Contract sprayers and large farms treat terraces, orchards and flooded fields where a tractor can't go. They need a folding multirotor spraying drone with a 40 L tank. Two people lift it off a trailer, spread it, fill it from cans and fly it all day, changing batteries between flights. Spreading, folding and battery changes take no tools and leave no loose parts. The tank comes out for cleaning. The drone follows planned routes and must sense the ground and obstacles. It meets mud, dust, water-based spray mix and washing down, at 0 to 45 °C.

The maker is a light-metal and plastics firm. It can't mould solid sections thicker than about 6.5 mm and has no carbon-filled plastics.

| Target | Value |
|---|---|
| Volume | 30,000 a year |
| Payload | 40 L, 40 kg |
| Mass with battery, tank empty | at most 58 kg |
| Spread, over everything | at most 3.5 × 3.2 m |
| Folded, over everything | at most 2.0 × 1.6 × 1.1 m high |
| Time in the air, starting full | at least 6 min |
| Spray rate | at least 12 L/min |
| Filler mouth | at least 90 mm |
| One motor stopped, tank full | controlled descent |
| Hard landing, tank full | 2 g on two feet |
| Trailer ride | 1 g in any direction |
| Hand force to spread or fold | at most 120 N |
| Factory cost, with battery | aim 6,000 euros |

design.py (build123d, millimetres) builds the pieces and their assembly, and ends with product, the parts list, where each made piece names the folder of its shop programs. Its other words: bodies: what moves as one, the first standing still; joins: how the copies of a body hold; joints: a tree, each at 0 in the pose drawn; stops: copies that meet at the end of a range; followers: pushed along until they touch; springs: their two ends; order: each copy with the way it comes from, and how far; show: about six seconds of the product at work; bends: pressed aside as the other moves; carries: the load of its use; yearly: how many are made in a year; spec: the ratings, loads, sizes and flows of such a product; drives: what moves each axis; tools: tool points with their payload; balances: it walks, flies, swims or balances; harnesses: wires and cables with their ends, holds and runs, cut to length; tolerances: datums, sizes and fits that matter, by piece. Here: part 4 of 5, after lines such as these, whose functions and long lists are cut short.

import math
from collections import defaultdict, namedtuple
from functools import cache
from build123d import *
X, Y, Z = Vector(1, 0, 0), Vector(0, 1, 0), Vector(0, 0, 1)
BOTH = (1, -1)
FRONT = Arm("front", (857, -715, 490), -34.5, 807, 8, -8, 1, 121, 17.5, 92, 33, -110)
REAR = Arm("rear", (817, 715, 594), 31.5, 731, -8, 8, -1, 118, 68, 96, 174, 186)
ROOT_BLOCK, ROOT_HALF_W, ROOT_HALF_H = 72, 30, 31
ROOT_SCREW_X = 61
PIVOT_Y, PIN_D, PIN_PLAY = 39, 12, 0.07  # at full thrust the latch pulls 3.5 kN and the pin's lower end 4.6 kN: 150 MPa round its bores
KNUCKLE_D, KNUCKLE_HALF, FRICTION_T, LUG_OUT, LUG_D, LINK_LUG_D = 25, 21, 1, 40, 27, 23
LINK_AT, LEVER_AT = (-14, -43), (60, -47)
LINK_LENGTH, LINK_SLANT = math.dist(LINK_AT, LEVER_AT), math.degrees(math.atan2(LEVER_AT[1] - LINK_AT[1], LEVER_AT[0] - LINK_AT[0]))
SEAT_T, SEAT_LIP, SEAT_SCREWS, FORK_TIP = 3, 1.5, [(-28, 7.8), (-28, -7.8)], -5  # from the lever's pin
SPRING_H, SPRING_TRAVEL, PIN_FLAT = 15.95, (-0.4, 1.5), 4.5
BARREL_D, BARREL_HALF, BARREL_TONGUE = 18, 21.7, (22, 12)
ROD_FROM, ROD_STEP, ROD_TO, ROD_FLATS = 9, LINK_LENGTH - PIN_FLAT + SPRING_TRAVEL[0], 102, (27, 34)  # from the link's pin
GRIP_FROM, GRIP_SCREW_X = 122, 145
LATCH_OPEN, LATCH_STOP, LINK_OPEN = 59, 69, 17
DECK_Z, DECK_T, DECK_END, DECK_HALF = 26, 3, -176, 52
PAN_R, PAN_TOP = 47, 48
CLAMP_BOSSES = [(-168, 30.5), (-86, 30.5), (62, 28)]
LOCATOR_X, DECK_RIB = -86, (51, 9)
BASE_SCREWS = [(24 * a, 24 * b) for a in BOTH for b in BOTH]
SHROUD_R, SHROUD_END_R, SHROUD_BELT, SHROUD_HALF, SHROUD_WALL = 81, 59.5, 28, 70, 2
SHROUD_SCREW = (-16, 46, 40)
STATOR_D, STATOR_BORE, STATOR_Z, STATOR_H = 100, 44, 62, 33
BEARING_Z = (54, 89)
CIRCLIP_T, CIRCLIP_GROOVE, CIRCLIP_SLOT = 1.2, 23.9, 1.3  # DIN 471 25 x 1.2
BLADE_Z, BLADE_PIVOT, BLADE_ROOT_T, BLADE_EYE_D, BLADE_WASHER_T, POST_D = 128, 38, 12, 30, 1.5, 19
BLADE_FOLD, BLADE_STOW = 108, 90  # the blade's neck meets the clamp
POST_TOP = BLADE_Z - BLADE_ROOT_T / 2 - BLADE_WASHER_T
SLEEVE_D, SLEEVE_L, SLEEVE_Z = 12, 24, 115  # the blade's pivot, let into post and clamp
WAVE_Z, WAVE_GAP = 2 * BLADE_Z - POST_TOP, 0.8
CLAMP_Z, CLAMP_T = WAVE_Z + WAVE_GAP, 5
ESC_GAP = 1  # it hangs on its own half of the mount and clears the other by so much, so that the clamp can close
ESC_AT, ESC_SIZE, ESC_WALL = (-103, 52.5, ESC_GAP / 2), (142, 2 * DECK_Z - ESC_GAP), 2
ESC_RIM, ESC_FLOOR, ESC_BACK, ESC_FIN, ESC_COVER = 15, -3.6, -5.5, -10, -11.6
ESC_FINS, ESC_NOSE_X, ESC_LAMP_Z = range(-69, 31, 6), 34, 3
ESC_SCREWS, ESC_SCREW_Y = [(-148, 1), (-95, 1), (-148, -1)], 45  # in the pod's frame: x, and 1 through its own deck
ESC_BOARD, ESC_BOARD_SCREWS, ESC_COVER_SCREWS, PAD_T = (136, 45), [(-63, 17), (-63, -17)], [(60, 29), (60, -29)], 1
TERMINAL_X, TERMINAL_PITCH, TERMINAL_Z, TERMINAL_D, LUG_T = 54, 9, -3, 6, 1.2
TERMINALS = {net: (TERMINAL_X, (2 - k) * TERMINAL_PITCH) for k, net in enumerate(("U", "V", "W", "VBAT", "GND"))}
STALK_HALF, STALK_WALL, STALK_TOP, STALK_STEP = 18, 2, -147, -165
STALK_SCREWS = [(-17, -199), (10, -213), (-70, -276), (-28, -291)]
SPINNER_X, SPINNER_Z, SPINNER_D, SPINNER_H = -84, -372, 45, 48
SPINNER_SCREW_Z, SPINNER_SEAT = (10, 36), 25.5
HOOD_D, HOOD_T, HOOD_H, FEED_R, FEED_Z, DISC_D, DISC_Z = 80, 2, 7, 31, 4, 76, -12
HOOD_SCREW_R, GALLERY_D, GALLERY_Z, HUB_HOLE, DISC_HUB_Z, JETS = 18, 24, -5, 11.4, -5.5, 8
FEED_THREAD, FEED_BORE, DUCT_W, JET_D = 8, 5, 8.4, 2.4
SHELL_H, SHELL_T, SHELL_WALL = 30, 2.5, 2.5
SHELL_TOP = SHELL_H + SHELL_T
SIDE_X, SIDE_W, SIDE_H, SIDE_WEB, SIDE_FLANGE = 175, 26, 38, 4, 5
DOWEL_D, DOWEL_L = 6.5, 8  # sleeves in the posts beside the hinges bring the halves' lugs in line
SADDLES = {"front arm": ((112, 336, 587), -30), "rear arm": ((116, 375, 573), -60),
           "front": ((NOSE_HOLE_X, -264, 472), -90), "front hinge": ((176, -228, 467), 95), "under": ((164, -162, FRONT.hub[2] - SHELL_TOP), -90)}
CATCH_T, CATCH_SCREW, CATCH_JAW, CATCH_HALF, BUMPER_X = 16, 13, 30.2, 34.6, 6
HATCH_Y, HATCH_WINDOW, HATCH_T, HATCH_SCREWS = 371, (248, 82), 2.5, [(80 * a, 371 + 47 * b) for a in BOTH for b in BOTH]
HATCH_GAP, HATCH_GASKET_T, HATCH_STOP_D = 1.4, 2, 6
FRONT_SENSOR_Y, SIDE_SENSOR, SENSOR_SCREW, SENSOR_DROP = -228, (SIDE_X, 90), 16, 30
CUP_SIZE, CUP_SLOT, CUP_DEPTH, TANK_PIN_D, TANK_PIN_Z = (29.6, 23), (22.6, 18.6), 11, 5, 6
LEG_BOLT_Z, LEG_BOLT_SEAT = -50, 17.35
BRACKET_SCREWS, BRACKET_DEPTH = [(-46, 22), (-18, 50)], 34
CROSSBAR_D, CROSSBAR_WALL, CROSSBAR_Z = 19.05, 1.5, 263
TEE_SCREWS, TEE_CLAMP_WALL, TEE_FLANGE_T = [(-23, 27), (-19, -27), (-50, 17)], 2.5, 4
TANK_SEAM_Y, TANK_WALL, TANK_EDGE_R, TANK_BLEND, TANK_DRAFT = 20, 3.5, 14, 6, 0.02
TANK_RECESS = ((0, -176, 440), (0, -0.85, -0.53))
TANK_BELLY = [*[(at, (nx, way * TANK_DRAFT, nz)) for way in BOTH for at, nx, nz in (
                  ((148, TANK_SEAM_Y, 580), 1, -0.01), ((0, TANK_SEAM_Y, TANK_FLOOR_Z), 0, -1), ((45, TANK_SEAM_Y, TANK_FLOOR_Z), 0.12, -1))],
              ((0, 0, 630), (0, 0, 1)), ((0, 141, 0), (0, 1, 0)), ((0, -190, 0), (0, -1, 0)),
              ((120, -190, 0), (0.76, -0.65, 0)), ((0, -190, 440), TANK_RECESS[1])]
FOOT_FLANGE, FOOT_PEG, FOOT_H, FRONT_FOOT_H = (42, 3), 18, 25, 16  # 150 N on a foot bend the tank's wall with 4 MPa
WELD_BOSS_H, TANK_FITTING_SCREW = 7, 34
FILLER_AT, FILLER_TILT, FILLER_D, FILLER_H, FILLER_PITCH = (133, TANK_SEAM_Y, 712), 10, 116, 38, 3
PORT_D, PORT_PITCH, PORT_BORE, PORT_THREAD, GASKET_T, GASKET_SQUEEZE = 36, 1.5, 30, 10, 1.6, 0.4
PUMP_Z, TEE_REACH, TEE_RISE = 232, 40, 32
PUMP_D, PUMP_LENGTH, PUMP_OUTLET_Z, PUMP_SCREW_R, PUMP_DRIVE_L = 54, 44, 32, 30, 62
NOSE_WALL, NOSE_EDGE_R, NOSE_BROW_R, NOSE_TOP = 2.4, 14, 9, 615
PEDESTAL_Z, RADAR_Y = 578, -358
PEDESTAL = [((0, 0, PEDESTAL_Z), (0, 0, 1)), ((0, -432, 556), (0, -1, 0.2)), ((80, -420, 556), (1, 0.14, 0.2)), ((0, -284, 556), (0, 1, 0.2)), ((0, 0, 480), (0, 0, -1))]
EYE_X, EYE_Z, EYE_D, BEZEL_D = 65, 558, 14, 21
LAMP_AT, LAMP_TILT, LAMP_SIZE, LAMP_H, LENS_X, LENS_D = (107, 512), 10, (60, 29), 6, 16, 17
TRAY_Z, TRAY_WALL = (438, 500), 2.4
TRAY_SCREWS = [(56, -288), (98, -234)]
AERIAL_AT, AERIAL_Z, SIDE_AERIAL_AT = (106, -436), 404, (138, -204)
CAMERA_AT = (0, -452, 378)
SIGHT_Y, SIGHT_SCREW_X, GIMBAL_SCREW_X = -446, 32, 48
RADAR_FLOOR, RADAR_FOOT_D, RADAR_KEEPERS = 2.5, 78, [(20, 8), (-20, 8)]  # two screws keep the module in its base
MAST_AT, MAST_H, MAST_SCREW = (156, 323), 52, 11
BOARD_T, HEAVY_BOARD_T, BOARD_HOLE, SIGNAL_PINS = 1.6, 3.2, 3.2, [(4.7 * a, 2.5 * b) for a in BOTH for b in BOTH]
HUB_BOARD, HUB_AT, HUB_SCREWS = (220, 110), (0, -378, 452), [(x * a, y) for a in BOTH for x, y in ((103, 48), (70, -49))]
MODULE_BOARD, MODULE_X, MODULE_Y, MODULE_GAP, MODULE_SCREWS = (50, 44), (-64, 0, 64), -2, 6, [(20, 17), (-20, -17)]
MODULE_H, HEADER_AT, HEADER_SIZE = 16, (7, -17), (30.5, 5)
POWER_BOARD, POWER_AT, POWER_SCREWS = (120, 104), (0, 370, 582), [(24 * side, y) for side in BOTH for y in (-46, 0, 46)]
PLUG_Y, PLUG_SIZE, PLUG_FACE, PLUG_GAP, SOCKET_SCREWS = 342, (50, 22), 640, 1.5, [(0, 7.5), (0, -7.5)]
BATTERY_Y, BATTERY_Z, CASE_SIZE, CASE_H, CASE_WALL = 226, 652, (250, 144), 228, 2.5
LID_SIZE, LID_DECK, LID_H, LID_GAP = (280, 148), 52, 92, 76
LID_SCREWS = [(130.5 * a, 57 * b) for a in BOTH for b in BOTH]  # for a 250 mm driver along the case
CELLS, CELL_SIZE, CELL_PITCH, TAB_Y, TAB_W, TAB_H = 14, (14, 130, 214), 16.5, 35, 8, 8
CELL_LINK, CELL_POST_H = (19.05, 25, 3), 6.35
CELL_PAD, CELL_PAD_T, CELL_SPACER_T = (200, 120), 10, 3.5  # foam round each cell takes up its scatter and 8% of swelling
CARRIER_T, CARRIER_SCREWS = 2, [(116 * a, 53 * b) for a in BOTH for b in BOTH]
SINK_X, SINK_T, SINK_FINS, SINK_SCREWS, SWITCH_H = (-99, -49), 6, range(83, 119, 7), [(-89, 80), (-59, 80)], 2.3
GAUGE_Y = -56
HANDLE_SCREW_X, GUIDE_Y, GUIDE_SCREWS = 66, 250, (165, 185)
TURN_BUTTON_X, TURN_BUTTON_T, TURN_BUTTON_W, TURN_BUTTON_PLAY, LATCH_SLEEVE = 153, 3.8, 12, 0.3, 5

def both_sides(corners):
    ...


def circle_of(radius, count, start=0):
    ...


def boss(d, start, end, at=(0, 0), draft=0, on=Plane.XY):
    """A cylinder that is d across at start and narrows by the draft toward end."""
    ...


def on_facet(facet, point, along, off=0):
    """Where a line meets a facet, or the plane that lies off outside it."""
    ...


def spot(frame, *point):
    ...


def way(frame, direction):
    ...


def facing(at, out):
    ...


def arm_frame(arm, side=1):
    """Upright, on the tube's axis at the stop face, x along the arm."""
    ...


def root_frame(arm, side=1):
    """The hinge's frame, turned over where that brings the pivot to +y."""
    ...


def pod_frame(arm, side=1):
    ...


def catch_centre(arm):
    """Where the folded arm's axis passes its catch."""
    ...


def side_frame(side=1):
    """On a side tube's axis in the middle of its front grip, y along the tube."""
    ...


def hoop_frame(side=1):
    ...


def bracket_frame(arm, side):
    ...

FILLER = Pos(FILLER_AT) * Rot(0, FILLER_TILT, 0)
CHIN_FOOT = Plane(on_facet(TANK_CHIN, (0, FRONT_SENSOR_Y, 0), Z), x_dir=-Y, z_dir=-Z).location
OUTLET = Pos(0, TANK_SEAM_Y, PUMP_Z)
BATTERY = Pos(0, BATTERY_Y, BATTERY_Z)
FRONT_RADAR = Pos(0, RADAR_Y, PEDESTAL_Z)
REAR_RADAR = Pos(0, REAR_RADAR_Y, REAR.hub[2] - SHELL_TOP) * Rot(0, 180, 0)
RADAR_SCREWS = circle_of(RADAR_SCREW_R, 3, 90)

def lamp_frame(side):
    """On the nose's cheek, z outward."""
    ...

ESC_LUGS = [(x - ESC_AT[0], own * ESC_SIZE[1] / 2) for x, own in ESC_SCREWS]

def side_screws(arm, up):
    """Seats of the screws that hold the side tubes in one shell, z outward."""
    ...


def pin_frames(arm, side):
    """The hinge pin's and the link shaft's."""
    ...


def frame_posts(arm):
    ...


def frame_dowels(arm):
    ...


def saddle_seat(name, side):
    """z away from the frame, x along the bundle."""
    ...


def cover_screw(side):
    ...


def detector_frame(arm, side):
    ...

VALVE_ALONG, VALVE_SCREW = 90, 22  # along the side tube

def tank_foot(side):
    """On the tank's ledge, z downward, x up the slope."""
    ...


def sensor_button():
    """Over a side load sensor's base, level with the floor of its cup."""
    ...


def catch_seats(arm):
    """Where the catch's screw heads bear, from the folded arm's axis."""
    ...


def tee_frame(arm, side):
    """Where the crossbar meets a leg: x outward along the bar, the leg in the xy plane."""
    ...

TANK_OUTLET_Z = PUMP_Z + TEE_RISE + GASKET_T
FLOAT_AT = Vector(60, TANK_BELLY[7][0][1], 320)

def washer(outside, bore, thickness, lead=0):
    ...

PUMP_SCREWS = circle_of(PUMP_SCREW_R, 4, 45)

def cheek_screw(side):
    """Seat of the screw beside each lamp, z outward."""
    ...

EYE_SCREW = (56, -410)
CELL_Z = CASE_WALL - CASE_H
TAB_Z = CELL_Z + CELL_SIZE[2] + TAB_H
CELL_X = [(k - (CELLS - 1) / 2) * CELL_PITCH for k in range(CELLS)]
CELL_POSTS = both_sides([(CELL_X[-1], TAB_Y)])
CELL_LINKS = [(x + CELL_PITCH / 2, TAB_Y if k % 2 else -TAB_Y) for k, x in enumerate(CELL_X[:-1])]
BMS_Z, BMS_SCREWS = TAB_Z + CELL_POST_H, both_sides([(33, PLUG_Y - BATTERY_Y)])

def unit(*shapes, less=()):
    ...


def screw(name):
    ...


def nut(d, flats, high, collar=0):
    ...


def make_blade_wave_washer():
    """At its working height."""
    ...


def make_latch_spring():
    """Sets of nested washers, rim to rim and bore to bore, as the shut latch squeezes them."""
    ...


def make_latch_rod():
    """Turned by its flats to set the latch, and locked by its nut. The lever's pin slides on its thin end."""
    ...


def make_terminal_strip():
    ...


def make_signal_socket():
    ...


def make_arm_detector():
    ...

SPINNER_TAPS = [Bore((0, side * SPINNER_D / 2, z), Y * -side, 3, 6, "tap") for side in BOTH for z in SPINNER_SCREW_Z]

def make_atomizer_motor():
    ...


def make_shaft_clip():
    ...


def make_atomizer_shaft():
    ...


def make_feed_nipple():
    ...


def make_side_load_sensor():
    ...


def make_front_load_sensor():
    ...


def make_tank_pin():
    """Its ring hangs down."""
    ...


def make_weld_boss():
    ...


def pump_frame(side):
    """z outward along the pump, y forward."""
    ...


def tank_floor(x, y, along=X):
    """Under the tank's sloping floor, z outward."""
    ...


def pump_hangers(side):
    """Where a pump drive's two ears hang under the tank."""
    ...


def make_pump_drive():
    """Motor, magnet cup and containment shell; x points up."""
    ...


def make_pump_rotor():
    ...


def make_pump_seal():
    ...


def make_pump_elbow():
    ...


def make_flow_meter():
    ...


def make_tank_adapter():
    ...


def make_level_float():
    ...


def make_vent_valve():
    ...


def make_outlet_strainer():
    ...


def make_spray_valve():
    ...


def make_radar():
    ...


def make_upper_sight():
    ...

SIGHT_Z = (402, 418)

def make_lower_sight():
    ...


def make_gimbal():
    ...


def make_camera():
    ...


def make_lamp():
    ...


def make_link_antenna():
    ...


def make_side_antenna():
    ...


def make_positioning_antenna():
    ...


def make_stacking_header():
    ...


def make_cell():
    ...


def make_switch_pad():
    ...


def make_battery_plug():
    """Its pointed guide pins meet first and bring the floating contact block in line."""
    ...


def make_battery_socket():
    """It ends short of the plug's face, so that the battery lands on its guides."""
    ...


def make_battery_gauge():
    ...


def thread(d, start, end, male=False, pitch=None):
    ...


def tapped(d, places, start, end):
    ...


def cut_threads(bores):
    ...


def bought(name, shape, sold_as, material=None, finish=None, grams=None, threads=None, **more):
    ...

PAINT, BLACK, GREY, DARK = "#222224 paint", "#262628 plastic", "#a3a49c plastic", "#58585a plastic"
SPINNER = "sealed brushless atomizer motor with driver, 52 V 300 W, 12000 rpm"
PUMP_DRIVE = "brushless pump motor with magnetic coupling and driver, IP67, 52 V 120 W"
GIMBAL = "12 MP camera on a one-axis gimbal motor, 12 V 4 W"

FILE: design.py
bought("Terminal strip", make_terminal_strip, "barrier terminal strip, five M4 brass bushes at 9 mm, 85 A each, board mount", "PBT", BLACK, 9, tapped(4, TERMINALS.values(), TERMINAL_Z, 3.5))
bought("Signal socket", make_signal_socket, "M5 socket, 4 pins, IP67, right-angle board mount", "PBT", BLACK, 1.5)
bought("ESC cushion", lambda: washer(8, 3.2, ESC_GAP + 0.2), "self-adhesive rubber washer 3.2 x 8 x 1.2", "rubber EPDM", "black rubber", 0.1)
bought("Arm detector", make_arm_detector, "inductive proximity sensor M8 x 1, 12 V", "stainless steel", "stainless steel", 6, [thread(8, (0, 0, -0.4), (0, 0, -20), True)])
bought("Atomizer motor", make_atomizer_motor, SPINNER, "aluminium", PAINT, 230, tapped(3, circle_of(HOOD_SCREW_R, 2, 90), 0, 8) + cut_threads(SPINNER_TAPS))
bought("Atomizer shaft", make_atomizer_shaft, SPINNER, "stainless steel", "stainless steel", 7, [thread(3, (0, 0, DISC_Z + 1.5), (0, 0, DISC_Z - 5), True)])
bought("Feed nipple", make_feed_nipple, "angled hose fitting M8 x 1 for 8 mm hose", "PP", DARK, 4, [thread(FEED_THREAD, (0, 0, 0), (0, 0, -6), True)])
bought("Side load sensor", make_side_load_sensor, "beam load cell 50 kg with a slotted cup, side mount, IP67", "aluminium", "aluminium", 48)
bought("Front load sensor", make_front_load_sensor, "beam load cell 50 kg with a slotted cup, foot mount, IP67", "aluminium", "aluminium", 30)
bought("Tank pin", make_tank_pin, "stainless pull pin 5 x 30 with a sprung ball and a hanging ring", "stainless steel", "stainless steel", 8)
bought("Weld boss", make_weld_boss, "spin-weld boss with a blind M4 insert", "HDPE", "#eceae6 plastic", 2, tapped(4, [(0, 0)], 0.5, WELD_BOSS_H))
bought("Pump drive", make_pump_drive, PUMP_DRIVE, "aluminium", PAINT, 340)
bought("Pump rotor", make_pump_rotor, PUMP_DRIVE, "stainless steel 316", "stainless steel", 6)
bought("Pump seal", make_pump_seal, "ORING 44x2.5", "rubber FKM")
bought("Pump elbow", make_pump_elbow, "swivel elbow M12 x 1 with sealing ring, for 10 mm hose", "PP", BLACK, 6, [thread(12, (0, 0, 0), (0, 0, -8), True)])
bought("Flow meter", make_flow_meter, "two-channel electromagnetic flow meter, 12 L/min each, 12 V", "PP", BLACK, 160)
bought("Tank adapter", make_tank_adapter, "potted junction module for the tank's leads, IP67", "PA6", BLACK, 45)
bought("Level float", make_level_float, "side-mount reed float switch with a weld flange", "HDPE", BLACK, 14)
bought("Vent valve", make_vent_valve, "barbed duckbill vent valve for an 8 mm hole", "rubber EPDM", "black rubber", 1)
bought("Outlet strainer", make_outlet_strainer, "strainer cartridge 29 x 54, 50 mesh on a moulded cage", "PP", DARK, 6)
bought("Spray valve", make_spray_valve, "solenoid valve 2/2, closed at rest, 6 mm bore, FKM, 12 V 5 W", "PP", BLACK, 110)
bought("Radar", make_radar, "phased-array radar module 24 GHz, 12 V 12 W", "aluminium", DARK, 330, tapped(4, RADAR_SCREWS, RADAR_FLOOR, 11.5) + tapped(3, RADAR_KEEPERS, RADAR_FLOOR, 11.5))
bought("Upper binocular", make_upper_sight, "forward binocular camera module with depth processor, 130 mm base, 12 V 2 W", "aluminium", "#18181a paint", 70,
       tapped(3, both_sides([EYE_SCREW]), PEDESTAL_Z - NOSE_WALL - 8, PEDESTAL_Z - NOSE_WALL))
bought("Lower binocular", make_lower_sight, "downward binocular camera module with depth processor, 130 mm base, 12 V 2 W", "aluminium", "#5c5d59 paint", 130,
       tapped(3, both_sides([(SIGHT_SCREW_X, SIGHT_Y)]), TRAY_Z[0] - 8, TRAY_Z[0]) + tapped(3, both_sides([(GIMBAL_SCREW_X, CAMERA_AT[1])]), SIGHT_Z[0], SIGHT_Z[0] + 8))
bought("Gimbal", make_gimbal, GIMBAL, "aluminium", "#6c6d68 paint", 60)
bought("Camera", make_camera, GIMBAL, "aluminium", "#6c6d68 paint", 40)
bought("Lamp", make_lamp, "twin LED spotlight module 12 V 6 W", "aluminium", "#555556 paint", 18, tapped(3, circle_of(LENS_X, 2), 0, LAMP_H - 1.6))
bought("Link antenna", make_link_antenna, "2.4 and 5.8 GHz blade antenna, M8 x 1 stud", "ASA", BLACK, 12, [thread(8, (0, 0, 0), (0, 0, 9), True)])
bought("Side antenna", make_side_antenna, "2.4 and 5.8 GHz panel antenna, M8 x 1 stud", "ASA", BLACK, 40, [thread(8, (0, 0, 0), (0, 0, 9), True)])
bought("Positioning antenna", make_positioning_antenna, "RTK GNSS helix antenna", "ASA", "#a4a5a2 plastic", 30, tapped(3, circle_of(MAST_SCREW, 2), 0, 9))
bought("Stacking header", make_stacking_header, "board-to-board connector 2 x 12, 2.54 pitch, 6 mm stack", "PBT", BLACK, 1)
bought("Board spacer", lambda: washer(6, 3.2, MODULE_GAP), "spacer sleeve 3.2 x 6 x 6", "PA6", "white plastic", 0.2)
bought("Cell", make_cell, "lithium polymer pouch cell 3.73 V 30 Ah, 11 C", "aluminium", "aluminium", 760)
bought("Sense pin", lambda: unit(boss(2.6, 0, CELL_POST_H - CELL_LINK[2])), "spring contact pin 2.6 mm, gold plated", "brass", "brass", 0.1)
bought("Battery plug", make_battery_plug, "six-blade battery plug 450 A, 700 A for 10 s, four signal pins, guide pins, 1 mm of float, board mount", "PA6", BLACK, 58)
bought("Battery socket", make_battery_socket, "six-blade battery socket 450 A, 700 A for 10 s, four signal contacts, sealed, board mount", "PA6", BLACK, 130,
       tapped(3, SOCKET_SCREWS, POWER_AT[2] + HEAVY_BOARD_T, POWER_AT[2] + HEAVY_BOARD_T + 8))
bought("Switch pad", make_switch_pad, "adhesive thermal pad 30 x 110 x 1", "silicone", "grey rubber", 8)
bought("Battery gauge", make_battery_gauge, "adhesive membrane switch with four LEDs", "PET", "#404042 plastic", 4)
bought("Latch rod", make_latch_rod, "stepped stud M6 to M5, 93 long, spanner flats, class 10.9", "alloy steel 10.9", "blackened steel", 18,
       [thread(6, (ROD_FROM, 0, 0), (ROD_FLATS[0], 0, 0), True), thread(5, (ROD_TO - 12, 0, 0), (ROD_TO, 0, 0), True)])
bought("Rod nut", lambda: nut(6, 10, 3.2), "ISO4035 M6")
bought("Latch spring", make_latch_spring, "stack of twelve conical spring washers DIN 6796 M5, nested in twos, 16.5 high when free", "spring steel", "blackened spring steel", 8.4)
bought("Pin washer", lambda: washer(17, 6.4, 3), "heavy washer 6.4 x 17 x 3, DIN 7349", "stainless steel A2", "stainless steel", 4.6)
bought("Catch washer", lambda: washer(9, 4.3, 0.8), "ISO7089 M4")
bought("Blade wave washer", make_blade_wave_washer, "wave spring washer 12 x 18 x 0.2, for 12 mm shaft, 25 N", "spring steel", "bright steel", 0.216, flexible=True)
bought("Terminal wave washer", lambda: washer(10, 5.3, 0.5), "DIN137 M5")
bought("Terminal washer", lambda: washer(10, 5.3, 1), "ISO7089 M5")
bought("Shaft clip", make_shaft_clip, "DIN6799 3.2", "stainless steel 301", "stainless steel")
bought("Latch sleeve", lambda: washer(6, 4.3, LATCH_SLEEVE), "spacer sleeve 4.3 x 6 x 5", "stainless steel A2", "stainless steel", 0.5)
bought("Latch friction ring", lambda: unit(Solid.make_torus(3.75, 0.75)), "ORING 6x1.5", "rubber EPDM")
bought("Spindle nut", lambda: nut(16, 24, 8), "ISO4035 M16x1")
bought("Antenna nut", lambda: nut(8, 13, 4), "ISO4035 M8x1")
bought("Lock nut M3", lambda: nut(3, 5.5, 2.4, 1.6), "ISO10511 M3")
bought("Lock nut M4", lambda: nut(4, 7, 3.2, 1.8), "ISO10511 M4")
bought("Lock nut M5", lambda: nut(5, 8, 4.7, 1.5), "ISO7040 M5")


# ---------------------------------------------------------------- places, joints and order of assembly

PLACES, BODIES = defaultdict(list), defaultdict(list, frame=[])
ORDER, JOINS, JOINTS, DRIVES, STOPS, BENDS, SPRINGS, FOLLOWERS, CATCHES = [], [], [], [], [], [], [], [], {}
HOME, FLIP = Location(), Rot(180, 0, 0)
SCREW_NAMES = {"ISO4762": "Cap screw", "ISO7380": "Button screw", "ISO10642": "Countersunk screw", "TAPPING": "Tapping screw"}
SIDE_NAME = {1: "right", -1: "left"}
BATTERY_FREE = {f"{name} battery latch": 90 for name in SIDE_NAME.values()}
ARMS = [(arm, side) for arm in (FRONT, REAR) for side in BOTH]


def place(piece, at, body):
    PLACES[piece].append(at)
    BODIES[body].append(f"{piece}-{len(PLACES[piece])}")
    return BODIES[body][-1]


def copy_at(piece, frame):
    gaps = [(spot(at, Z) - spot(frame, Z)).length for at in PLACES[piece]]
    return f"{piece}-{gaps.index(min(gaps)) + 1}"


class Bench:
    """The steps of one assembly. Places and directions are given in its own frame."""

    def __init__(self, name, frame=HOME, body="frame"):
        self.name, self.frame, self.body, self.steps = name, frame, body, []

    def step(self, copies, source, travel):
        """source: the way it comes from, or a list of moves from its place outward."""
        if isinstance(source, list):
            self.steps.append({"put": copies, "path": [list(way(self.frame, move)) for move in source]})
        else:
            self.steps.append({"put": copies, "from": list(way(self.frame, source)), "travel": travel})

    def put(self, piece, at=HOME, source=Z, travel=60, body=None, **joins):
        """One copy; a keyword names a kind of join and the copy that it is joined to."""
        copy = place(piece, self.frame * at, body or self.body)
        self.step([copy], source, travel)
        JOINS.extend([copy, other, kind] for kind, other in joins.items())
        return copy

    def pair(self, fixed, moving, body, at, source, travel=60):
        """The two parts of a bought unit."""
        copies = [place(fixed, self.frame * at, self.body), place(moving, self.frame * at, body)]
        self.step(copies, source, travel)
        return copies

    def screws(self, size, seats, body=None, clear=7):
        """Screws in metal threads go in with locking compound, which is not drawn"""
        standard, numbers = size.split()
        piece = f"{SCREW_NAMES[standard]} {numbers}"
        bought(piece, lambda: screw(size), size, "stainless steel A2", "stainless steel")
        return [self.put(piece, seat, way(seat, Z), float(numbers.split("x")[1]) + clear, body) for seat in seats]

    def saddle(self, seat):
        self.put("Tie saddle", seat, way(seat, Z), 20)
        self.screws("ISO7380 M4x8", [seat * Pos(0, 0, 2.5)])

    def fit(self, other, source=Z, travel=100):
        ORDER.append({"group": other.name, "steps": other.steps})
        self.step([f"@{other.name}"], source, travel)


def seats(places, z, out=Z):
    return [facing((x, y, z), out) for x, y, *_ in places]


def hinge(name, on, frame, axis=Z, **more):
    JOINTS.append({"name": name, "type": "hinge", "on": on, "moves": name, "at": list(frame.position), "axis": list(way(frame, axis)), **more})
    return name


def arm_name(arm, side):
    return f"{arm.name} {SIDE_NAME[side]}"


def rotor_name(arm, side, up):
    return f"{arm_name(arm, side)} {'upper' if up > 0 else 'lower'} rotor"


def rotor_sense(arm, side, up):
    """1 for counterclockwise, seen from above."""
    return -side * arm.aft * up


def half_pod(arm, side, up):
    return pod_frame(arm, side) * Rot(90 - 90 * up, 0, 0)


def build_drive(arm, side, up):
    """A motor on its half of the mount."""
    frame, body, rotor = half_pod(arm, side, up), f"{arm_name(arm, side)} arm", rotor_name(arm, side, up)
    turn = Rot(0, 0, arm.blades * side * up)
    spun = Bench(f"{rotor} bell", frame * turn, rotor)
    bell = spun.put("Motor bell")
    shaft = spun.put("Motor shaft", travel=80, press=bell)
    ring = spun.put("Magnet ring", source=-Z, glue=bell)
    motor = Bench(f"{rotor} drive", frame, body)
    base = motor.put("Motor base")
    for z, source in zip(BEARING_Z, (-Z, Z)):
        outer, inner = motor.pair("Bearing outer ring", "Bearing inner ring", rotor, Pos(0, 0, z), source)
        JOINS.extend([[outer, base, "press"], [inner, shaft, "press"]])  # the inner ring is a push fit, kept by the circlip
    stator = motor.put("Stator", glue=base)
    motor.fit(spun)
    motor.put("Circlip", Pos(0, 0, BEARING_Z[0] - CIRCLIP_T), -Z, 20, rotor)
    motor.put("Motor mount", source=-Z)
    motor.screws("ISO4762 M5x10", seats(BASE_SCREWS, PAN_TOP - DECK_T, -Z))
    if arm is REAR and up < 0:
        motor.put("Stalk spindle", travel=100)
        motor.put("Spindle nut", facing((0, 0, PAN_TOP - DECK_T), -Z), -Z)
    motor.fit(build_controller(arm, side, up), -Z, 60)
    motor.screws("ISO7380 M3x8", deck_screws(1))
    motor.screws("ISO7380 M4x6", terminal_screws(PHASES))
    hinge(rotor, body, frame * Pos(0, 0, STATOR_Z), Z * up * rotor_sense(arm, side, up))
    DRIVES.append({"joint": rotor, "by": [stator, ring], "rated": 10, "peak": 19, "speed": 12600, "brake": False})  # 103 kg hover at 1520 rpm and 8.6 N m; the controllers cap the speed at 2100 rpm
    return motor


ESC_BOARD_AT = Plane(ESC_AT, x_dir=X, z_dir=-Y).location
PHASES, SUPPLY = ["U", "V", "W"], ["GND", "VBAT"]


def terminal_screws(nets):
    """Each stands on a lead's ring lug."""
    return [ESC_BOARD_AT * seat for seat in seats([TERMINALS[net] for net in nets], TERMINAL_Z - LUG_T, -Z)]


def deck_screws(own):
    return [Pos(x, own * ESC_SCREW_Y, DECK_Z + DECK_T) for x, deck in ESC_SCREWS if deck == own]


def build_controller(arm, side, up):
    name, frame, body = rotor_name(arm, side, up), half_pod(arm, side, up) * ESC_BOARD_AT, f"{arm_name(arm, side)} arm"
    stage = Bench(f"{name} power stage", frame, body)
    card = stage.put("ESC board")
    stage.put("Terminal strip", source=-Z, travel=20, solder=card)
    stage.put("Signal socket", travel=20, solder=card)
    esc = Bench(f"{name} controller", frame, body)
    case = esc.put("ESC case")
    esc.put("Thermal pad", travel=30, glue=case)
    esc.fit(stage, travel=30)
    esc.screws("ISO7380 M3x8", seats(ESC_BOARD_SCREWS, BOARD_T))
    esc.put("ESC lid", Pos(0, 0, ESC_RIM), travel=20, glue=case)
    esc.put("ESC window", Plane((-ESC_SIZE[0] / 2 - 0.1, 0, ESC_LAMP_Z), x_dir=-Z, z_dir=-X).location, -X, 20, glue=case)
    esc.put("ESC cushion", facing((*ESC_LUGS[-1], ESC_AT[1] - ESC_SCREW_Y), -Y), -Y, 20, glue=case)
    return esc


def build_arm(arm, side):
    body = f"{arm_name(arm, side)} arm"
    bench, root_at = Bench(body, pod_frame(arm, side), body), pod_frame(arm, side).inverse() * root_frame(arm, side)
    root = bench.put("Arm root", root_at)
    bench.put(f"{arm.name.title()} arm tube", root_at, X, 200, glue=root)
    bench.screws("ISO7380 M6x8", [root_at * facing((ROOT_SCREW_X, 0, up * ROOT_HALF_H), Z * up) for up in BOTH])
    plates = [bench.put("Friction plate", root_at * facing((0, PIVOT_Y, up * KNUCKLE_HALF), Z * up), way(root_at, Z * up), 30, glue=root) for up in BOTH]
    cam_seat = bench.put("Cam seat", root_at * Pos(*LEVER_AT), way(root_at, -Y), 30)
    bench.screws("ISO7380 M3x8", [root_at * Pos(*LEVER_AT) * facing((x, FORK_TIP - 2.5, z), -Y) for x, z in SEAT_SCREWS])
    upper, lower = (build_drive(arm, side, up) for up in BOTH)
    bench.fit(lower, -Z)
    bench.fit(upper)
    for up, half in zip(BOTH, (HOME, FLIP)):
        bench.screws("ISO7380 M4x8", [half * Pos(LOCATOR_X, 0, DECK_Z + DECK_T + 2)])
        bench.screws("ISO4762 M4x40", [half * seat for seat in seats(CLAMP_BOSSES, DECK_Z + DECK_T)])  # four of them squeeze the tube with 10 kN, which holds 70 N m
    bench.screws("ISO7380 M3x8", [half * seat for half in (HOME, FLIP) for seat in deck_screws(-1)])
    return bench, root, cam_seat, plates[arm.aft * side < 0]


def blades_stowed(arm, side):
    """Each rotor's two blades folded together, and turned to where they clear the body."""
    pose = {}
    for up in BOTH:
        rotor = rotor_name(arm, side, up)
        pose[rotor] = rotor_sense(arm, side, up) * side * arm.stow
        pose.update({f"{rotor} blade {k}": side * turn * BLADE_STOW for k, turn in ((1, 1), (2, -1))})
    return pose


def unlatched(arm, side):
    return {f"{arm_name(arm, side)} latch": LATCH_OPEN, f"{arm_name(arm, side)} link": LINK_OPEN}


def hang_arm(main, arm, side):
    name, root_at = arm_name(arm, side), root_frame(arm, side)
    (bench, root, cam_seat, upper_plate), out = build_arm(arm, side), way(root_at, X)
    main.fit(bench, out)
    link, sprung, latch = f"{name} link", f"{name} latch pin", f"{name} latch"
    lever_at, slant = root_at * Pos(*LEVER_AT), Rot(0, 0, LINK_SLANT)
    handle, along = Bench(f"{name} lever", lever_at, latch), way(slant, X)
    lever = handle.put("Latch lever")
    handle.put("Lever grip", source=X)
    handle.screws("ISO7380 M3x6", [facing((GRIP_SCREW_X, -6, 0), -Y)])
    pin = handle.put("Lever pin", slant, body=sprung)
    ends = [slant * facing(X * x, X) for x in (PIN_FLAT, PIN_FLAT + SPRING_H)]
    spring = handle.put("Latch spring", ends[0], [along * 0.5, Y * 30], body=link)
    rod, *_ = (handle.put(piece, slant * Pos(-LINK_LENGTH, 0) * at, -along, 50, link)
               for piece, at in (("Latch rod", HOME), ("Rod nut", facing(X * BARREL_TONGUE[0], X)), ("Link barrel", HOME)))
    handle.put("Lock nut M5", ends[1], [along * 8, Y * 30], body=link)
    main.fit(handle, [out * 4 + way(root_at, -Y) * 4, out * 20 + way(root_at, -Y) * 32])
    for at in pin_frames(arm, side):
        main.put("Hinge pin", at, way(at, Z), 90)
        main.put("Pin washer", at * FLIP * Pos(0, 0, LUG_OUT), way(at, -Z), 20)
        main.screws("ISO7380 M6x12", [at * FLIP * Pos(0, 0, LUG_OUT + 3)])
    before = {**unlatched(arm, side), **blades_stowed(FRONT, side), **blades_stowed(REAR, side)}
    if arm is REAR:
        before.update({**unlatched(FRONT, side), f"{arm_name(FRONT, side)} arm": FRONT.fold})
    # The latch holds the open arm; the folded one is held by its friction plates and its catch together
    hinge(f"{name} arm", "frame", root_at * Pos(0, PIVOT_Y), range=[0, arm.fold], after=before, holds_by=[upper_plate, f"{arm.name.title()} frame top-1"])
    hinge(link, "frame", root_at * Pos(*LINK_AT), -Z, range=[0, arm.link], after={latch: LATCH_OPEN}, holds_by="hand")
    hinge(sprung, link, lever_at, along, type="slide", range=list(SPRING_TRAVEL))
    hinge(latch, sprung, lever_at, -Z, range=[0, LATCH_STOP], holds_by=[lever, cam_seat])
    FOLLOWERS.append({"joint": sprung, "between": [lever, cam_seat], "toward": -1})
    SPRINGS.append({"copy": spring, **{end: [body, list((lever_at * at).position)] for end, body, at in zip(("from", "to"), (sprung, link), ends)}})
    catch, bumper = CATCHES[arm, side]
    BENDS.append([bumper, root])
    STOPS.extend([{"joint": latch, "at": 0, "between": [lever, root]}, {"joint": latch, "at": LATCH_STOP, "between": [lever, rod]},
                  {"joint": sprung, "at": SPRING_TRAVEL[0], "between": [pin, rod]}, {"joint": f"{name} arm", "at": arm.fold, "between": [root, catch]}])


def dress_pod(main, arm, side):
    """Covers, shrouds, fans and propellers go on once the arm is wired."""
    x, y, z = SHROUD_SCREW
    body = f"{arm_name(arm, side)} arm"
    for half in (half_pod(arm, side, up) for up in BOTH):
        main.screws("ISO7380 M4x6", [half * seat for seat in terminal_screws(SUPPLY)], body)
        main.put("ESC gland", half * ESC_BOARD_AT, way(half, Y), 20, body)
        main.screws("ISO7380 M3x8", [half * ESC_BOARD_AT * seat for seat in seats(ESC_COVER_SCREWS, ESC_BACK - 3, -Z)], body)
    for up in BOTH:
        half, rotor = half_pod(arm, side, up), rotor_name(arm, side, up)
        main.put("Pod shroud", half, way(half, -Y), 100, body)
        main.screws("ISO4762 M3x8", [half * facing((x, -y - SHROUD_WALL, level * z), -Y) for level in BOTH], body)
        hub, out = half * Rot(0, 0, arm.blades * side * up), way(half, Z)
        main.put("Motor fan", hub, out, 110, rotor)
        pivots = [hub * Rot(0, 0, angle) * Pos(BLADE_PIVOT, 0) for angle in (0, 180)]
        for k, pivot in enumerate(pivots, 1):
            blade_at, name = pivot * Pos(0, 0, BLADE_Z) * Rot(90 - 90 * up, 0, 0), f"{rotor} blade {k}"
            main.put("Blade sleeve", pivot * Pos(0, 0, SLEEVE_Z), out, 30, rotor)
            under = main.put("Blade washer", pivot * Pos(0, 0, POST_TOP), out, 30, rotor)
            copy = main.put("Blade CCW" if rotor_sense(arm, side, up) > 0 else "Blade CW", blade_at, out, 30, name)
            main.put("Blade washer", pivot * Pos(0, 0, WAVE_Z - BLADE_WASHER_T), out, 30, rotor)
            main.put("Blade wave washer", pivot * Pos(0, 0, WAVE_Z), out, 20, rotor)
            hinge(name, rotor, blade_at, range=[-BLADE_FOLD, BLADE_FOLD], holds_by=[under, copy])
        main.put("Open blade clamp" if arm is REAR and up < 0 else "Blade clamp", hub, out, 100, rotor)
        for pivot in pivots:  # the sleeve takes the blade's pull in double shear; the bolt only clamps it
            main.put("Blade bolt", pivot * Pos(0, 0, CLAMP_Z + CLAMP_T), out, 46, rotor)


def hang_atomizer(main, side):
    body, disc = f"{arm_name(REAR, side)} arm", f"{SIDE_NAME[side]} atomizer"
    pod = pod_frame(REAR, side)
    head = Bench(f"{disc} head", pod * Pos(SPINNER_X, 0, SPINNER_Z), body)
    motor, shaft = head.pair("Atomizer motor", "Atomizer shaft", disc, HOME, Z)
    feed = Bench(f"{disc} hood", head.frame, body)
    hood = feed.put("Atomizer hood")
    feed.put("Feed plate", Pos(0, 0, GALLERY_Z), -Z, 20, weld=hood)  # ultrasonically
    feed.put("Feed nipple", Pos(FEED_R, 0, FEED_Z))
    head.fit(feed, -Z, 60)
    head.screws("ISO7380 M3x8", seats(circle_of(HOOD_SCREW_R, 2, 90), -HOOD_T, -Z))
    head.put("Atomizer disc", source=-Z, body=disc, press=shaft)
    head.put("Lock nut M3", facing((0, 0, DISC_Z), -Z), -Z, 20, disc)
    main.put("Stalk shell", pod, way(pod, Y), body=body)
    main.fit(head, way(pod, -Y))
    main.put("Stalk cover", pod, way(pod, -Y), body=body)
    main.screws("TAPPING 2.9x25", [pod * facing((x, -STALK_HALF, z), -Y) for x, z in STALK_SCREWS], body)
    main.screws("ISO7380 M3x8", [head.frame * facing((0, out * SPINNER_SEAT, z), Y * out) for out in BOTH for z in SPINNER_SCREW_Z], body)
    hinge(disc, body, head.frame)
    DRIVES.append({"joint": disc, "by": [motor, shaft], "rated": 0.2, "peak": 0.4, "speed": 72000})  # 6 L/min at 12000 rpm take 0.18 N m


def build_frame(main):
    for arm in (FRONT, REAR):
        main.put(f"{arm.name.title()} frame bottom", source=-Z)
        for side in BOTH:
            main.put("Arm detector", detector_frame(arm, side), way(detector_frame(arm, side), Z), 30)
            main.put("Arm grommet", arm_frame(arm, side) * facing((0, 0, 0), X), travel=50)
            if arm is FRONT:
                main.put(f"{SIDE_NAME[side].title()} side tube", side_frame(side))
        main.screws("ISO7380 M5x8", side_screws(arm, -1), clear=3)
        for at in seats(frame_dowels(arm), arm.hub[2] - DOWEL_L / 2):
            main.put("Frame dowel", at, travel=20)
    main.fit(build_radar("rear radar", REAR_RADAR), -Z)
    main.screws("ISO7380 M4x12", [REAR_RADAR * seat for seat in seats(RADAR_SCREWS, -SHELL_T, -Z)])
    power = Bench("power board")
    card = power.put("Power board", Pos(POWER_AT))
    power.put("Battery socket", Pos(0, PLUG_Y), solder=card)
    power.screws("ISO7380 M3x8", [Pos(0, PLUG_Y) * seat for seat in seats(SOCKET_SCREWS, POWER_AT[2], -Z)])
    main.fit(power)
    main.screws("ISO7380 M3x8", [Pos(POWER_AT) * seat for seat in seats(POWER_SCREWS, HEAVY_BOARD_T)])
    for at in both_sides([SIDE_AERIAL_AT]):
        main.put("Side antenna", Pos(*at, FRONT.hub[2] - SHELL_TOP), -Z)
        main.put("Antenna nut", Pos(*at, FRONT.hub[2] - SHELL_H))
    for side in BOTH:
        turn = Rot(0, 0, 90 - 90 * side)
        for name in SADDLES:
            main.saddle(saddle_seat(name, side))
        for arm in (FRONT, REAR):
            x, y, z = catch_centre(arm)
            at = Pos(side * x, y, z) * turn
            catch = main.put(f"{arm.name.title()} catch", at, X * side)
            CATCHES[arm, side] = catch, main.put("Catch bumper", at * Rot(0, 5, 0) * Pos(BUMPER_X, 0, 0.15 - CATCH_JAW) * Rot(-0.6, 0, 0), travel=20, glue=catch)
            for seat in catch_seats(arm):
                main.put("Catch washer", at * facing(seat, X), X * side, 20)
                main.screws("ISO4762 M4x8", [at * facing(seat + X * 0.8, X)])
        x, y, z = sensor_button()
        main.put("Side load sensor", Pos(side * x, y, z) * turn, X * -side)
        main.screws("ISO4762 M4x8", [facing((side * (x + 1), y + along * SENSOR_SCREW, z - SENSOR_DROP), X * -side) for along in BOTH])
        main.put("Spray valve", valve_frame(side), -Z)
        main.screws("ISO4762 M4x8", [valve_frame(side) * seat for seat in seats(circle_of(VALVE_SCREW, 2, 90), -3, -Z)])
    rear, top = Bench("rear deck"), REAR.hub[2] + SHELL_TOP
    rear.put("Rear frame top")
    for side in BOTH:
        mast = Pos(side * MAST_AT[0], MAST_AT[1], top)
        rear.put("Antenna mast", mast)
        rear.put("Positioning antenna", mast * Pos(0, 0, MAST_H))
        rear.screws("ISO4762 M3x60", [mast * seat for seat in seats(circle_of(MAST_SCREW, 2), -SHELL_T, -Z)])
    main.fit(rear)  # the seams of both frames are bedded in sealant, which is not drawn
    main.put("Front frame top")
    for arm in (FRONT, REAR):
        main.screws("ISO7380 M5x8", side_screws(arm, 1), clear=3)
        main.screws("ISO7380 M5x50", seats(frame_posts(arm), arm.hub[2] + SHELL_TOP))
    for guide in (Pos(0, GUIDE_Y, top) * Rot(0, 0, turn) for turn in (0, 180)):
        main.put("Battery guide", guide)
        main.screws("ISO4762 M4x8", [guide * Pos(x, 0, 3) for x in GUIDE_SCREWS])
        under = guide * FLIP * Pos(0, 0, 2 * SHELL_TOP)
        main.put("Lower battery guide", under, -Z, 30)
        main.screws("ISO7380 M4x8", [under * Pos(x, 0, 3) for x in GUIDE_SCREWS])
    sensor = Pos(0, FRONT_SENSOR_Y, FRONT.hub[2] + SHELL_TOP)
    main.put("Front load sensor", sensor)
    main.screws("ISO7380 M4x16", [sensor * seat for seat in seats(circle_of(SENSOR_SCREW, 2), 9)])


def shut_hatch(main):
    hatch = Bench("hatch", Pos(0, 0, REAR.hub[2] + SHELL_TOP + HATCH_GAP))
    plate = hatch.put("Rear hatch")
    hatch.put("Hatch gasket", Pos(0, 0, -HATCH_GASKET_T), -Z, 20, glue=plate)
    main.fit(hatch, travel=60)
    main.screws("ISO7380 M3x10", [hatch.frame * seat for seat in seats(HATCH_SCREWS, HATCH_T)])


def valve_frame(side):
    return side_frame(side) * Pos(0, VALVE_ALONG, -SIDE_H / 2)


def build_radar(name, frame):
    radar = Bench(name, frame)
    base = radar.put("Radar base")
    radar.put("Radar")
    radar.screws("ISO10642 M3x8", seats(RADAR_KEEPERS, 0, -Z))
    radar.put("Radome", travel=140, weld=base)  # ultrasonically
    return radar


def build_landing_gear(main):
    for side in BOTH:
        gear, screws = Bench(f"{SIDE_NAME[side]} landing gear"), []
        gear.put("Landing hoop", hoop_frame(side))
        for arm in (FRONT, REAR):
            leg, hand = bracket_frame(arm, side), side * arm.aft
            bolt = leg * Pos(0, 0, LEG_BOLT_Z) * Rot(0, 90 * hand, 0)
            gear.put("Leg bracket A" if hand > 0 else "Leg bracket B", leg, way(leg, Z))
            gear.screws("ISO4762 M4x40", [bolt * Pos(0, 0, LEG_BOLT_SEAT)])
            gear.put("Lock nut M4", bolt * FLIP * Pos(0, 0, LEG_BOLT_SEAT), way(bolt, -Z), 20)
            screws += [leg * facing((hand * x, y, -BRACKET_DEPTH), -Z) for x, y in BRACKET_SCREWS]
        main.fit(gear, -Z)
        main.screws("ISO4762 M5x50", screws)
    for arm in (FRONT, REAR):
        tees = [tee_frame(arm, side) for side in BOTH]
        for piece, tee in zip(("Tee clamp B", "Tee clamp A"), tees):
            main.put(piece, tee, way(tees[0], -Z))
        main.put("Crossbar", Pos(0, tees[0].position.Y, CROSSBAR_Z), way(tees[0], Z))
        for piece, tee in zip(("Tee clamp A", "Tee clamp B"), tees):
            main.put(piece, tee, way(tees[0], Z))
        for tee, side in zip(tees, BOTH):
            out = Z * side * arm.aft
            main.screws("ISO7380 M3x14", [tee * seat for seat in seats(TEE_SCREWS, TEE_FLANGE_T * out.Z, out)])
            for seat in seats(TEE_SCREWS, -TEE_FLANGE_T * out.Z, -out):
                main.put("Lock nut M3", tee * seat, way(tee, -out), 20)


def build_nose(main):
    tray, floor = Bench("nose tray"), TRAY_Z[0] + TRAY_WALL
    tray.put("Nose tray")
    tray.put("Lower binocular", source=-Z)
    tray.screws("ISO7380 M3x8", seats(both_sides([(SIGHT_SCREW_X, SIGHT_Y)]), floor))
    gimbal = tray.pair("Gimbal", "Camera", "camera", Pos(CAMERA_AT), -Z)
    tray.screws("ISO7380 M3x8", seats(both_sides([(GIMBAL_SCREW_X, CAMERA_AT[1])]), SIGHT_Z[0] - 3, -Z))
    hinge("camera", "frame", Pos(CAMERA_AT), X, range=[-30, 90])
    DRIVES.append({"joint": "camera", "by": gimbal, "rated": 0.03, "peak": 0.06, "speed": 90})
    for at in both_sides([AERIAL_AT]):
        tray.put("Link antenna", Pos(*at, AERIAL_Z), -Z)
        tray.put("Antenna nut", Pos(*at, AERIAL_Z + TRAY_WALL))
    stack = Bench("nose boards", Pos(HUB_AT))
    hub = stack.put("Distribution board")
    for piece, x in zip(("Spray board", "Avionics board", "Radio board"), MODULE_X):
        module = Pos(x, MODULE_Y, BOARD_T)
        header = stack.put("Stacking header", module * Pos(*HEADER_AT), solder=hub)
        for at in MODULE_SCREWS:
            stack.put("Board spacer", module * Pos(*at))
        stack.put(piece, module * Pos(0, 0, MODULE_GAP), solder=header)
        stack.put("Module case", module)
        stack.screws("ISO7380 M3x14", [module * seat for seat in seats(MODULE_SCREWS, -BOARD_T, -Z)])
    tray.fit(stack)
    tray.screws("TAPPING 2.9x9.5", [Pos(HUB_AT) * seat for seat in seats(HUB_SCREWS, BOARD_T)])
    main.fit(tray, -Y, 200)
    main.screws("ISO4762 M4x8", seats(both_sides(TRAY_SCREWS), FRONT.hub[2] - SHELL_TOP - 3, -Z))
    cover = Bench("nose cover")
    shell, front = cover.put("Nose cover"), PEDESTAL[1]
    for side in BOTH:
        cover.put("Eye bezel", facing(on_facet(front, (side * EYE_X, 0, EYE_Z), Y), front[1]), -Y, 20, glue=shell)
        at = lamp_frame(side)
        lamp = cover.put("Lamp", at, way(at, Z))
        cover.screws("ISO4762 M3x6", [at * seat for seat in seats(circle_of(LENS_X, 2), -NOSE_WALL, -Z)])
        for lens in seats(circle_of(LENS_X, 2), LAMP_H - 1):
            cover.put("Lamp lens", at * lens, way(at, Z), glue=lamp)
    cover.fit(build_radar("front radar", FRONT_RADAR))
    cover.screws("ISO7380 M4x12", [FRONT_RADAR * seat for seat in seats(RADAR_SCREWS, -NOSE_WALL, -Z)])
    cover.put("Upper binocular", source=-Z)
    cover.screws("ISO7380 M3x8", seats(both_sides([EYE_SCREW]), PEDESTAL_Z))
    main.fit(cover, travel=150)
    main.screws("ISO4762 M4x10", [Pos(cover_screw(side) - Z * 3.5) for side in BOTH])
    main.screws("TAPPING 2.9x13", [cheek_screw(side) for side in BOTH])


def tank_wall(facet, x, z):
    """On the tank's sloping front, z outward, y up the wall."""
    return Plane(on_facet(facet, (x, 0, z), Y), x_dir=X, z_dir=facet[1]).location


METER_AT, ADAPTER_AT = tank_wall(TANK_RECESS, 0, 362), tank_wall(TANK_BELLY[-1], -92, 372) * Rot(0, 0, 90)
TANK_BOSSES = {"near": tank_floor(-74, -52, X), "far": tank_floor(74, -52, -X), "tail": tank_floor(70, 60, Y)}

TANK_SADDLES = {name: at * Pos(0, 0, WELD_BOSS_H) for name, at in TANK_BOSSES.items()}


def elbow_frame(side):
    return pump_frame(side) * Plane((0, PUMP_D / 2 + 9, PUMP_OUTLET_Z), x_dir=(side * 0.4, 0, -1), z_dir=Y).location


def build_tank():
    bench = Bench("tank")
    tank = bench.put("Tank")
    bench.put("Filler ring", FILLER * Pos(0, 0, FILLER_H), way(FILLER, Z), weld=tank)
    bench.put("Outlet spigot", Pos(0, TANK_SEAM_Y, TANK_OUTLET_Z), -Z, weld=tank)
    bench.put("Level float", facing(FLOAT_AT, Y), Y, 70, weld=tank)
    for piece, wall in (("Flow meter", METER_AT), ("Tank adapter", ADAPTER_AT)):
        bosses = [wall * Pos(*at) for at in circle_of(TANK_FITTING_SCREW, 2)]
        for at in bosses:
            bench.put("Weld boss", at, way(wall, Z), weld=tank)
        bench.put(piece, wall * Pos(0, 0, WELD_BOSS_H), way(wall, Z))
        bench.screws("ISO7380 M4x8", [at * Pos(0, 0, WELD_BOSS_H + 3) for at in bosses])
    feet = [bench.put("Front tank foot", CHIN_FOOT, -Z, weld=tank), *[bench.put("Tank foot", tank_foot(side), -Z, weld=tank) for side in BOTH]]
    # With its two pins, its plug and two hoses off, the tank lifts out
    JOINS.extend([foot, sensor, "rests"] for foot, sensor in zip(feet, ("Front load sensor-1", "Side load sensor-1", "Side load sensor-2")))
    for name, at in TANK_BOSSES.items():
        bench.put("Weld boss", at, -Z, weld=tank)
        bench.saddle(TANK_SADDLES[name])

    def union(face, turn=HOME):
        """A nut on the port that ends at face, its foot toward the tee, and the gasket in it."""
        bench.put("Union nut", face * turn * Pos(0, 0, -PORT_THREAD), way(face, Z), 20)
        bench.put("Port gasket", face * Pos(0, 0, -GASKET_SQUEEZE / 2), way(face, Z), 20)

    union(facing((0, TANK_SEAM_Y, TANK_OUTLET_Z), -Z), Pos(0, 0, GASKET_T) * FLIP)
    bench.put("Outlet tee", OUTLET, -Z)
    port = OUTLET * facing((0, -TEE_REACH - GASKET_T, 0), -Y)
    strainer = Bench("strainer", port, "strainer")
    cap = strainer.put("Filter cap")
    strainer.put("Port gasket", Pos(0, 0, -GASKET_T - GASKET_SQUEEZE / 2), -Z)
    strainer.put("Outlet strainer", source=-Z, press=cap)
    bench.fit(strainer, -Y, 70)
    for side in BOTH:
        name = f"{SIDE_NAME[side]} pump"
        union(OUTLET * facing(X * side * TEE_REACH, X * side))
        pump, upright = Bench(f"{name} unit", pump_frame(side)), Rot(0, 0, 90 - 90 * side)
        drive = pump.pair("Pump drive", "Pump rotor", name, upright, Z)
        pump.put("Pump seal", Pos(0, 0, 41), -Z)
        pump.put("Impeller", upright, -Z, body=name, press=drive[1])
        pump.put("Shaft clip", Pos(0, 0, 28.3) * Rot(0, 0, 90), -Y, 8, name)
        pump.put("Pump housing", source=-Z)
        pump.screws("TAPPING 2.9x13", seats(PUMP_SCREWS, PUMP_LENGTH + 4), clear=3)
        pump.put("Pump elbow", pump_frame(side).inverse() * elbow_frame(side), Y)
        for at in pump_hangers(side):
            bench.put("Weld boss", at, -Z, weld=tank)
        bench.fit(pump, X * side, 30)
        bench.screws("ISO7380 M4x8", [at * Pos(0, 0, WELD_BOSS_H + 3) for at in pump_hangers(side)])
        hinge(name, "frame", pump_frame(side) * Pos(0, 0, PUMP_LENGTH))
        DRIVES.append({"joint": name, "by": drive, "rated": 0.12, "peak": 0.3, "speed": 54000})
    lid = Bench("filler cap", FILLER * Pos(0, 0, FILLER_H + GASKET_T), "filler cap")
    cap = lid.put("Tank cap")
    lid.put("Vent valve", snap=cap)
    lid.put("Cap gasket", Pos(0, 0, -GASKET_T - GASKET_SQUEEZE / 2), -Z)
    bench.fit(lid, way(FILLER, Z))
    for cap, pitch, turns in ((lid, FILLER_PITCH, 5), (strainer, PORT_PITCH, 7)):
        hinge(cap.body, "frame", cap.frame, type="screw", pitch=pitch, range=[0, 360 * turns], comes_out=True)
    return bench


def pin_tank(main):
    """The pins lie loose in the feet, so that they hold the tank down and bear none of its weight."""
    for side in BOTH:
        cup = Pos(spot(tank_foot(side), 0, 0, FOOT_H)) * Rot(0, 0, 90 - 90 * side)
        main.put("Tank pin", cup * Pos(CUP_SIZE[0] / 2, 0, TANK_PIN_Z) * Rot(0, 90, 0), X * side, 40, snap=copy_at("Side load sensor", cup))


def build_battery():
    pack = Bench("battery", BATTERY, "battery")
    case, stack, cells = pack.put("Battery case"), Bench("cell stack", BATTERY, "battery"), []

    def foam(piece, x, side, cell):
        return stack.put(piece, Pos(x, 0, CELL_Z + CELL_SIZE[2] / 2) * Rot(0, 90 * side, 0), X * side, 20, glue=cell)

    bond = {}
    for k, x in enumerate(CELL_X):
        cells.append(stack.put("Cell", Pos(x, 0, CELL_Z) * Rot(0, 0, 180 * k), X, 20, **bond))
        if x < CELL_X[-1]:
            bond = {"glue": foam("Cell spacer", x + (CELL_PITCH - CELL_SPACER_T) / 2, 1, cells[-1])}
    for side, cell in zip(BOTH, (cells[-1], cells[0])):
        foam("Cell pad", side * (CELL_X[-1] + CELL_SIZE[0] / 2), side, cell)
    pack.fit(stack, travel=260)
    JOINS.extend([cell, case, "glue"] for cell in cells)
    pack.put("Tab carrier")
    for k, at in enumerate(CELL_LINKS):  # the welds are a laser's, which leaves the pouches cool
        link = pack.put("Fusible link" if k == CELLS // 2 - 1 else "Cell link", Pos(*at, TAB_Z), weld=cells[k])
        pack.put("Sense pin", Pos(*at, TAB_Z + CELL_LINK[2]), solder=link)
        JOINS.append([link, cells[k + 1], "weld"])
    for at, cell in zip(CELL_POSTS, (cells[-1], cells[0])):
        pack.put("Cell post", Pos(*at, TAB_Z), weld=cell)
    manager = Bench("battery board", HOME, "battery")
    card = manager.put("Battery board", BATTERY * Pos(0, 0, BMS_Z))
    manager.put("Battery plug", Pos(0, PLUG_Y), -Z, solder=card)
    pack.fit(manager)
    for land in seats(CELL_POSTS, BMS_Z + HEAVY_BOARD_T):
        pack.put("Terminal washer", land)
        pack.put("Terminal wave washer", land * Pos(0, 0, 1))
        pack.screws("ISO7380 M5x10", [land * Pos(0, 0, 1.5)])
    pack.screws("TAPPING 2.9x9.5", seats(BMS_SCREWS + CARRIER_SCREWS, BMS_Z + HEAVY_BOARD_T))
    cooler = Bench("battery cooler", BATTERY, "battery")
    sink = cooler.put("Battery heat sink")
    cooler.put("Switch pad", source=-Z, travel=20, glue=sink)
    pack.fit(cooler, travel=60)
    pack.screws("ISO7380 M3x8", seats(SINK_SCREWS, -3, -Z))
    top = Bench("battery lid", BATTERY, "battery")
    lid = top.put("Battery lid")
    top.put("Battery gauge", Pos(0, GAUGE_Y, LID_DECK), glue=lid)
    top.put("Battery handle")
    top.screws("TAPPING 4.2x16", seats(circle_of(HANDLE_SCREW_X, 2), LID_DECK - CASE_WALL, -Z))
    pack.fit(top)  # on a bead of sealant, which is not drawn
    pack.screws("TAPPING 2.9x13", seats(LID_SCREWS, -3, -Z))
    # Its weight and the two turn buttons keep the battery in; a hand lifts it out
    JOINTS.append({"name": "battery", "type": "slide", "on": "frame", "moves": "battery", "at": list(BATTERY.position), "axis": [0, 0, 1], "range": [0, 320], "comes_out": True, "after": BATTERY_FREE, "holds_by": "hand"})
    return pack


def latch_battery(main):
    for side, name in zip(BOTH, BATTERY_FREE):
        post = Pos(side * TURN_BUTTON_X, GUIDE_Y, BATTERY_Z + TURN_BUTTON_PLAY)
        main.put("Latch sleeve", post)
        latch = main.put("Battery latch", post, body=name)
        ring = main.put("Latch friction ring", post * Pos(0, 0, (TURN_BUTTON_T + LATCH_SLEEVE) / 2))
        main.screws("TAPPING 4.2x16", [post * Pos(0, 0, LATCH_SLEEVE)])
        hinge(name, "frame", post, holds_by=[ring, latch])


MAIN = Bench("drone")
build_frame(MAIN)
for each in ARMS:
    hang_arm(MAIN, *each)
build_landing_gear(MAIN)
build_nose(MAIN)
for each in ARMS:
    dress_pod(MAIN, *each)
for each in BOTH:
    hang_atomizer(MAIN, each)
shut_hatch(MAIN)
MAIN.fit(build_tank(), travel=600)
pin_tank(MAIN)
MAIN.fit(build_battery(), travel=350)
latch_battery(MAIN)
ORDER.extend(MAIN.steps)


# ---------------------------------------------------------------- wiring
# Rails. VBAT: 52.2 V from the battery, switched and guarded by its own board, through the power board: 240 A in hover; it trips after 10 s over 330 A.
# VBAT_C (3 A fuse) feeds only +3V3 and +5V (1 A each): flight controller, spray board and radio. Nothing of it leaves the nose unfused.
# VBAT_F (10 A fuse) feeds the pumps (a 4 A fuse each), +12V (radars, cameras) and +12V_AUX (valves, lamps), 3 A each.
# +12V_S (arm detectors, flow meter, the battery's CAN port) and +3V3_S (load cells) lie behind resettable fuses.
# Rotor motors: one controller each, 30 A in hover and 77 A at peak, by an 80 A fuse and an XT90. A screened cable brings each its own throttle line, and CAN as a second way.
# Atomizers (5 A, 7 A fuse): their own drivers, by the rear arm harnesses. Pumps (2.3 A): their own drivers, by the tank adapter.
# Valves and lamps: low-side switches on the distribution board. Load cells: its bridge amplifiers. Flow meter and float: spray board.
# Arm detectors and RTK antennas: avionics board. Link antennas and the camera's Ethernet: radio board. Radars and binoculars send ranges over CAN.
# The battery's button cuts all; its CAN port is isolated and joins the power board's bus by the plug's signal pins: +12V_S, GND, CANH, CANL.

Socket = namedtuple("Socket", "kind at nets turn", defaults=[0])
CAN, ETHERNET = ["CANH", "CANL"], ["ETH_TXP", "ETH_TXN", "ETH_RXP", "ETH_RXN"]
SENSOR_BUS = ["+12V", "GND", *CAN]
ROTORS = [rotor_name(arm, side, up) for arm, side in ARMS for up in BOTH]
THROTTLES = {rotor: f"THROTTLE{k}" for k, rotor in enumerate(ROTORS, 1)}
COMMANDS = [*CAN, *THROTTLES.values(), "GND", "GND"]
TRUNK = ["VBAT_F", "VBAT_F", "GND", "GND", "+12V_S", "ARM3", "ARM4", "SPIN", "GND", "VBAT_C"]
TANK_LINE = ["VBAT_P1", "VBAT_P2", "GND", "GND", "+12V_S", "PUMP1", "PUMP2", "FLOW1", "FLOW2", "LEVEL"]
CHANNEL = {1: 1, -1: 2}


def command(throttle):
    return [*CAN, throttle, "GND"]


def bridge(number):
    return ["+3V3_S", "GND", f"LOAD{number}P", f"LOAD{number}N"]


def power_sockets(side):
    name, motors = SIDE_NAME[side], [rotor_name(arm, side, up) for arm in (FRONT, REAR) for up in BOTH]
    front, rear = ([net for motor in pair for net in command(THROTTLES[motor])] for pair in (motors[:2], motors[2:]))
    return {**{motor: Socket("XT90", (side * 35.5, 24 * k - 36), ["GND", f"VBAT_M{ROTORS.index(motor) + 1}"], -90 * side) for k, motor in enumerate(motors)},
            f"front {name} bus": Socket("GH", (side * 15, -6), front, 90), f"rear {name} bus": Socket("GH", (side * 22, 12), rear, 90),
            f"{name} atomizer": Socket("VH", (side * 22, 29), [f"VBAT_A{CHANNEL[side]}", "GND", "SPIN"], 90),
            f"{name} detector": Socket("GH", (side * 13, 45.5), ["+12V_S", "GND", f"ARM{CHANNEL[side] + 2}"])}


def nose_sockets(side):
    name, n = SIDE_NAME[side], CHANNEL[side]
    return {f"{name} RTK": Socket("SMA", (side * 104, 30), [f"RTK{n}", "GND"]), f"{name} side antenna": Socket("SMA", (side * 90, 30), [f"ANT{n + 2}", "GND"]),
            f"{name} detector": Socket("GH", (side * 55, 30), ["+12V_S", "GND", f"ARM{n}"]), f"{name} load": Socket("GH", (side * 44, 30), bridge(n)),
            f"{name} valve": Socket("GH", (side * 34, 30), ["+12V_AUX", f"COIL{n}"]), f"{name} link antenna": Socket("SMA", (side * 80, -34), [f"ANT{n}", "GND"]),
            f"{name} lamp": Socket("GH", (side * 54, -36), ["+12V_AUX", "LAMPS"])}


SOCKETS = {
    "Power board": {**power_sockets(1), **power_sockets(-1), "trunk": Socket("Micro-Fit", (0, -2), TRUNK, 90), "commands": Socket("GH", (0, 36), COMMANDS)},
    "Distribution board": {**nose_sockets(1), **nose_sockets(-1), "trunk": Socket("Micro-Fit", (72, 31), TRUNK), "tank": Socket("Micro-Fit", (-72, 31), TANK_LINE),
                           "front load": Socket("GH", (22, 30), bridge(3)), "rear radar": Socket("PH", (-22, 30), SENSOR_BUS), "front radar": Socket("PH", (-24, -40), SENSOR_BUS),
                           "upper binocular": Socket("GH", (24, -40), SENSOR_BUS), "lower binocular": Socket("GH", (0, -34), SENSOR_BUS),
                           "commands": Socket("GH", (-101, -4), COMMANDS, 90), "camera": Socket("GH", (-16, -32), ["+12V", "GND", *ETHERNET])},
    "Battery board": {"gauge": Socket("GH", (40, -50), ["GND", "BUTTON", "LED1", "LED2", "LED3", "LED4"])}}


def reference(card, name):
    return f"J{list(SOCKETS[card]).index(name) + 1}"


HARNESSES = []
COLOURS = {"VBAT": "red", "GND": "black", "+12V": "orange", "+3V3": "violet", "CANH": "white", "CANL": "green", "U": "yellow", "V": "blue", "W": "brown"}
HEAVY, PHASE, FEED, MOTOR_LEAD, SIGNAL = (10, 30), (10, 35), (20, 5), (22, 2.3), (26, 1)  # AWG, steady amps; the motors' 77 A last seconds
COAX, PUMP_HOSE, SPRAY_HOSE = {"kind": "coax RG178", "d": 1.8}, {"kind": "natural PU hose 10x7", "d": 10, "colour": "white"}, {"kind": "black PU hose 8x6", "d": 8}
CORE_COLOURS = ["white", "brown", "green", "yellow", "grey", "pink", "blue", "red", "black", "violet", "orange", "black"]
TUBE_WAY = way(side_frame(), Y)


def harness(name, after, ends, runs, wires=(), cables=(), **holds):
    HARNESSES.append({"name": name.capitalize(), "after": after, "ends": ends, "holds": holds, "runs": runs, "wires": list(wires), "cables": list(cables)})
    return HARNESSES[-1]


def plug(card, name, **more):
    return {"board": f"{card}-1", "ref": reference(card, name), "keyed": "label", **more}
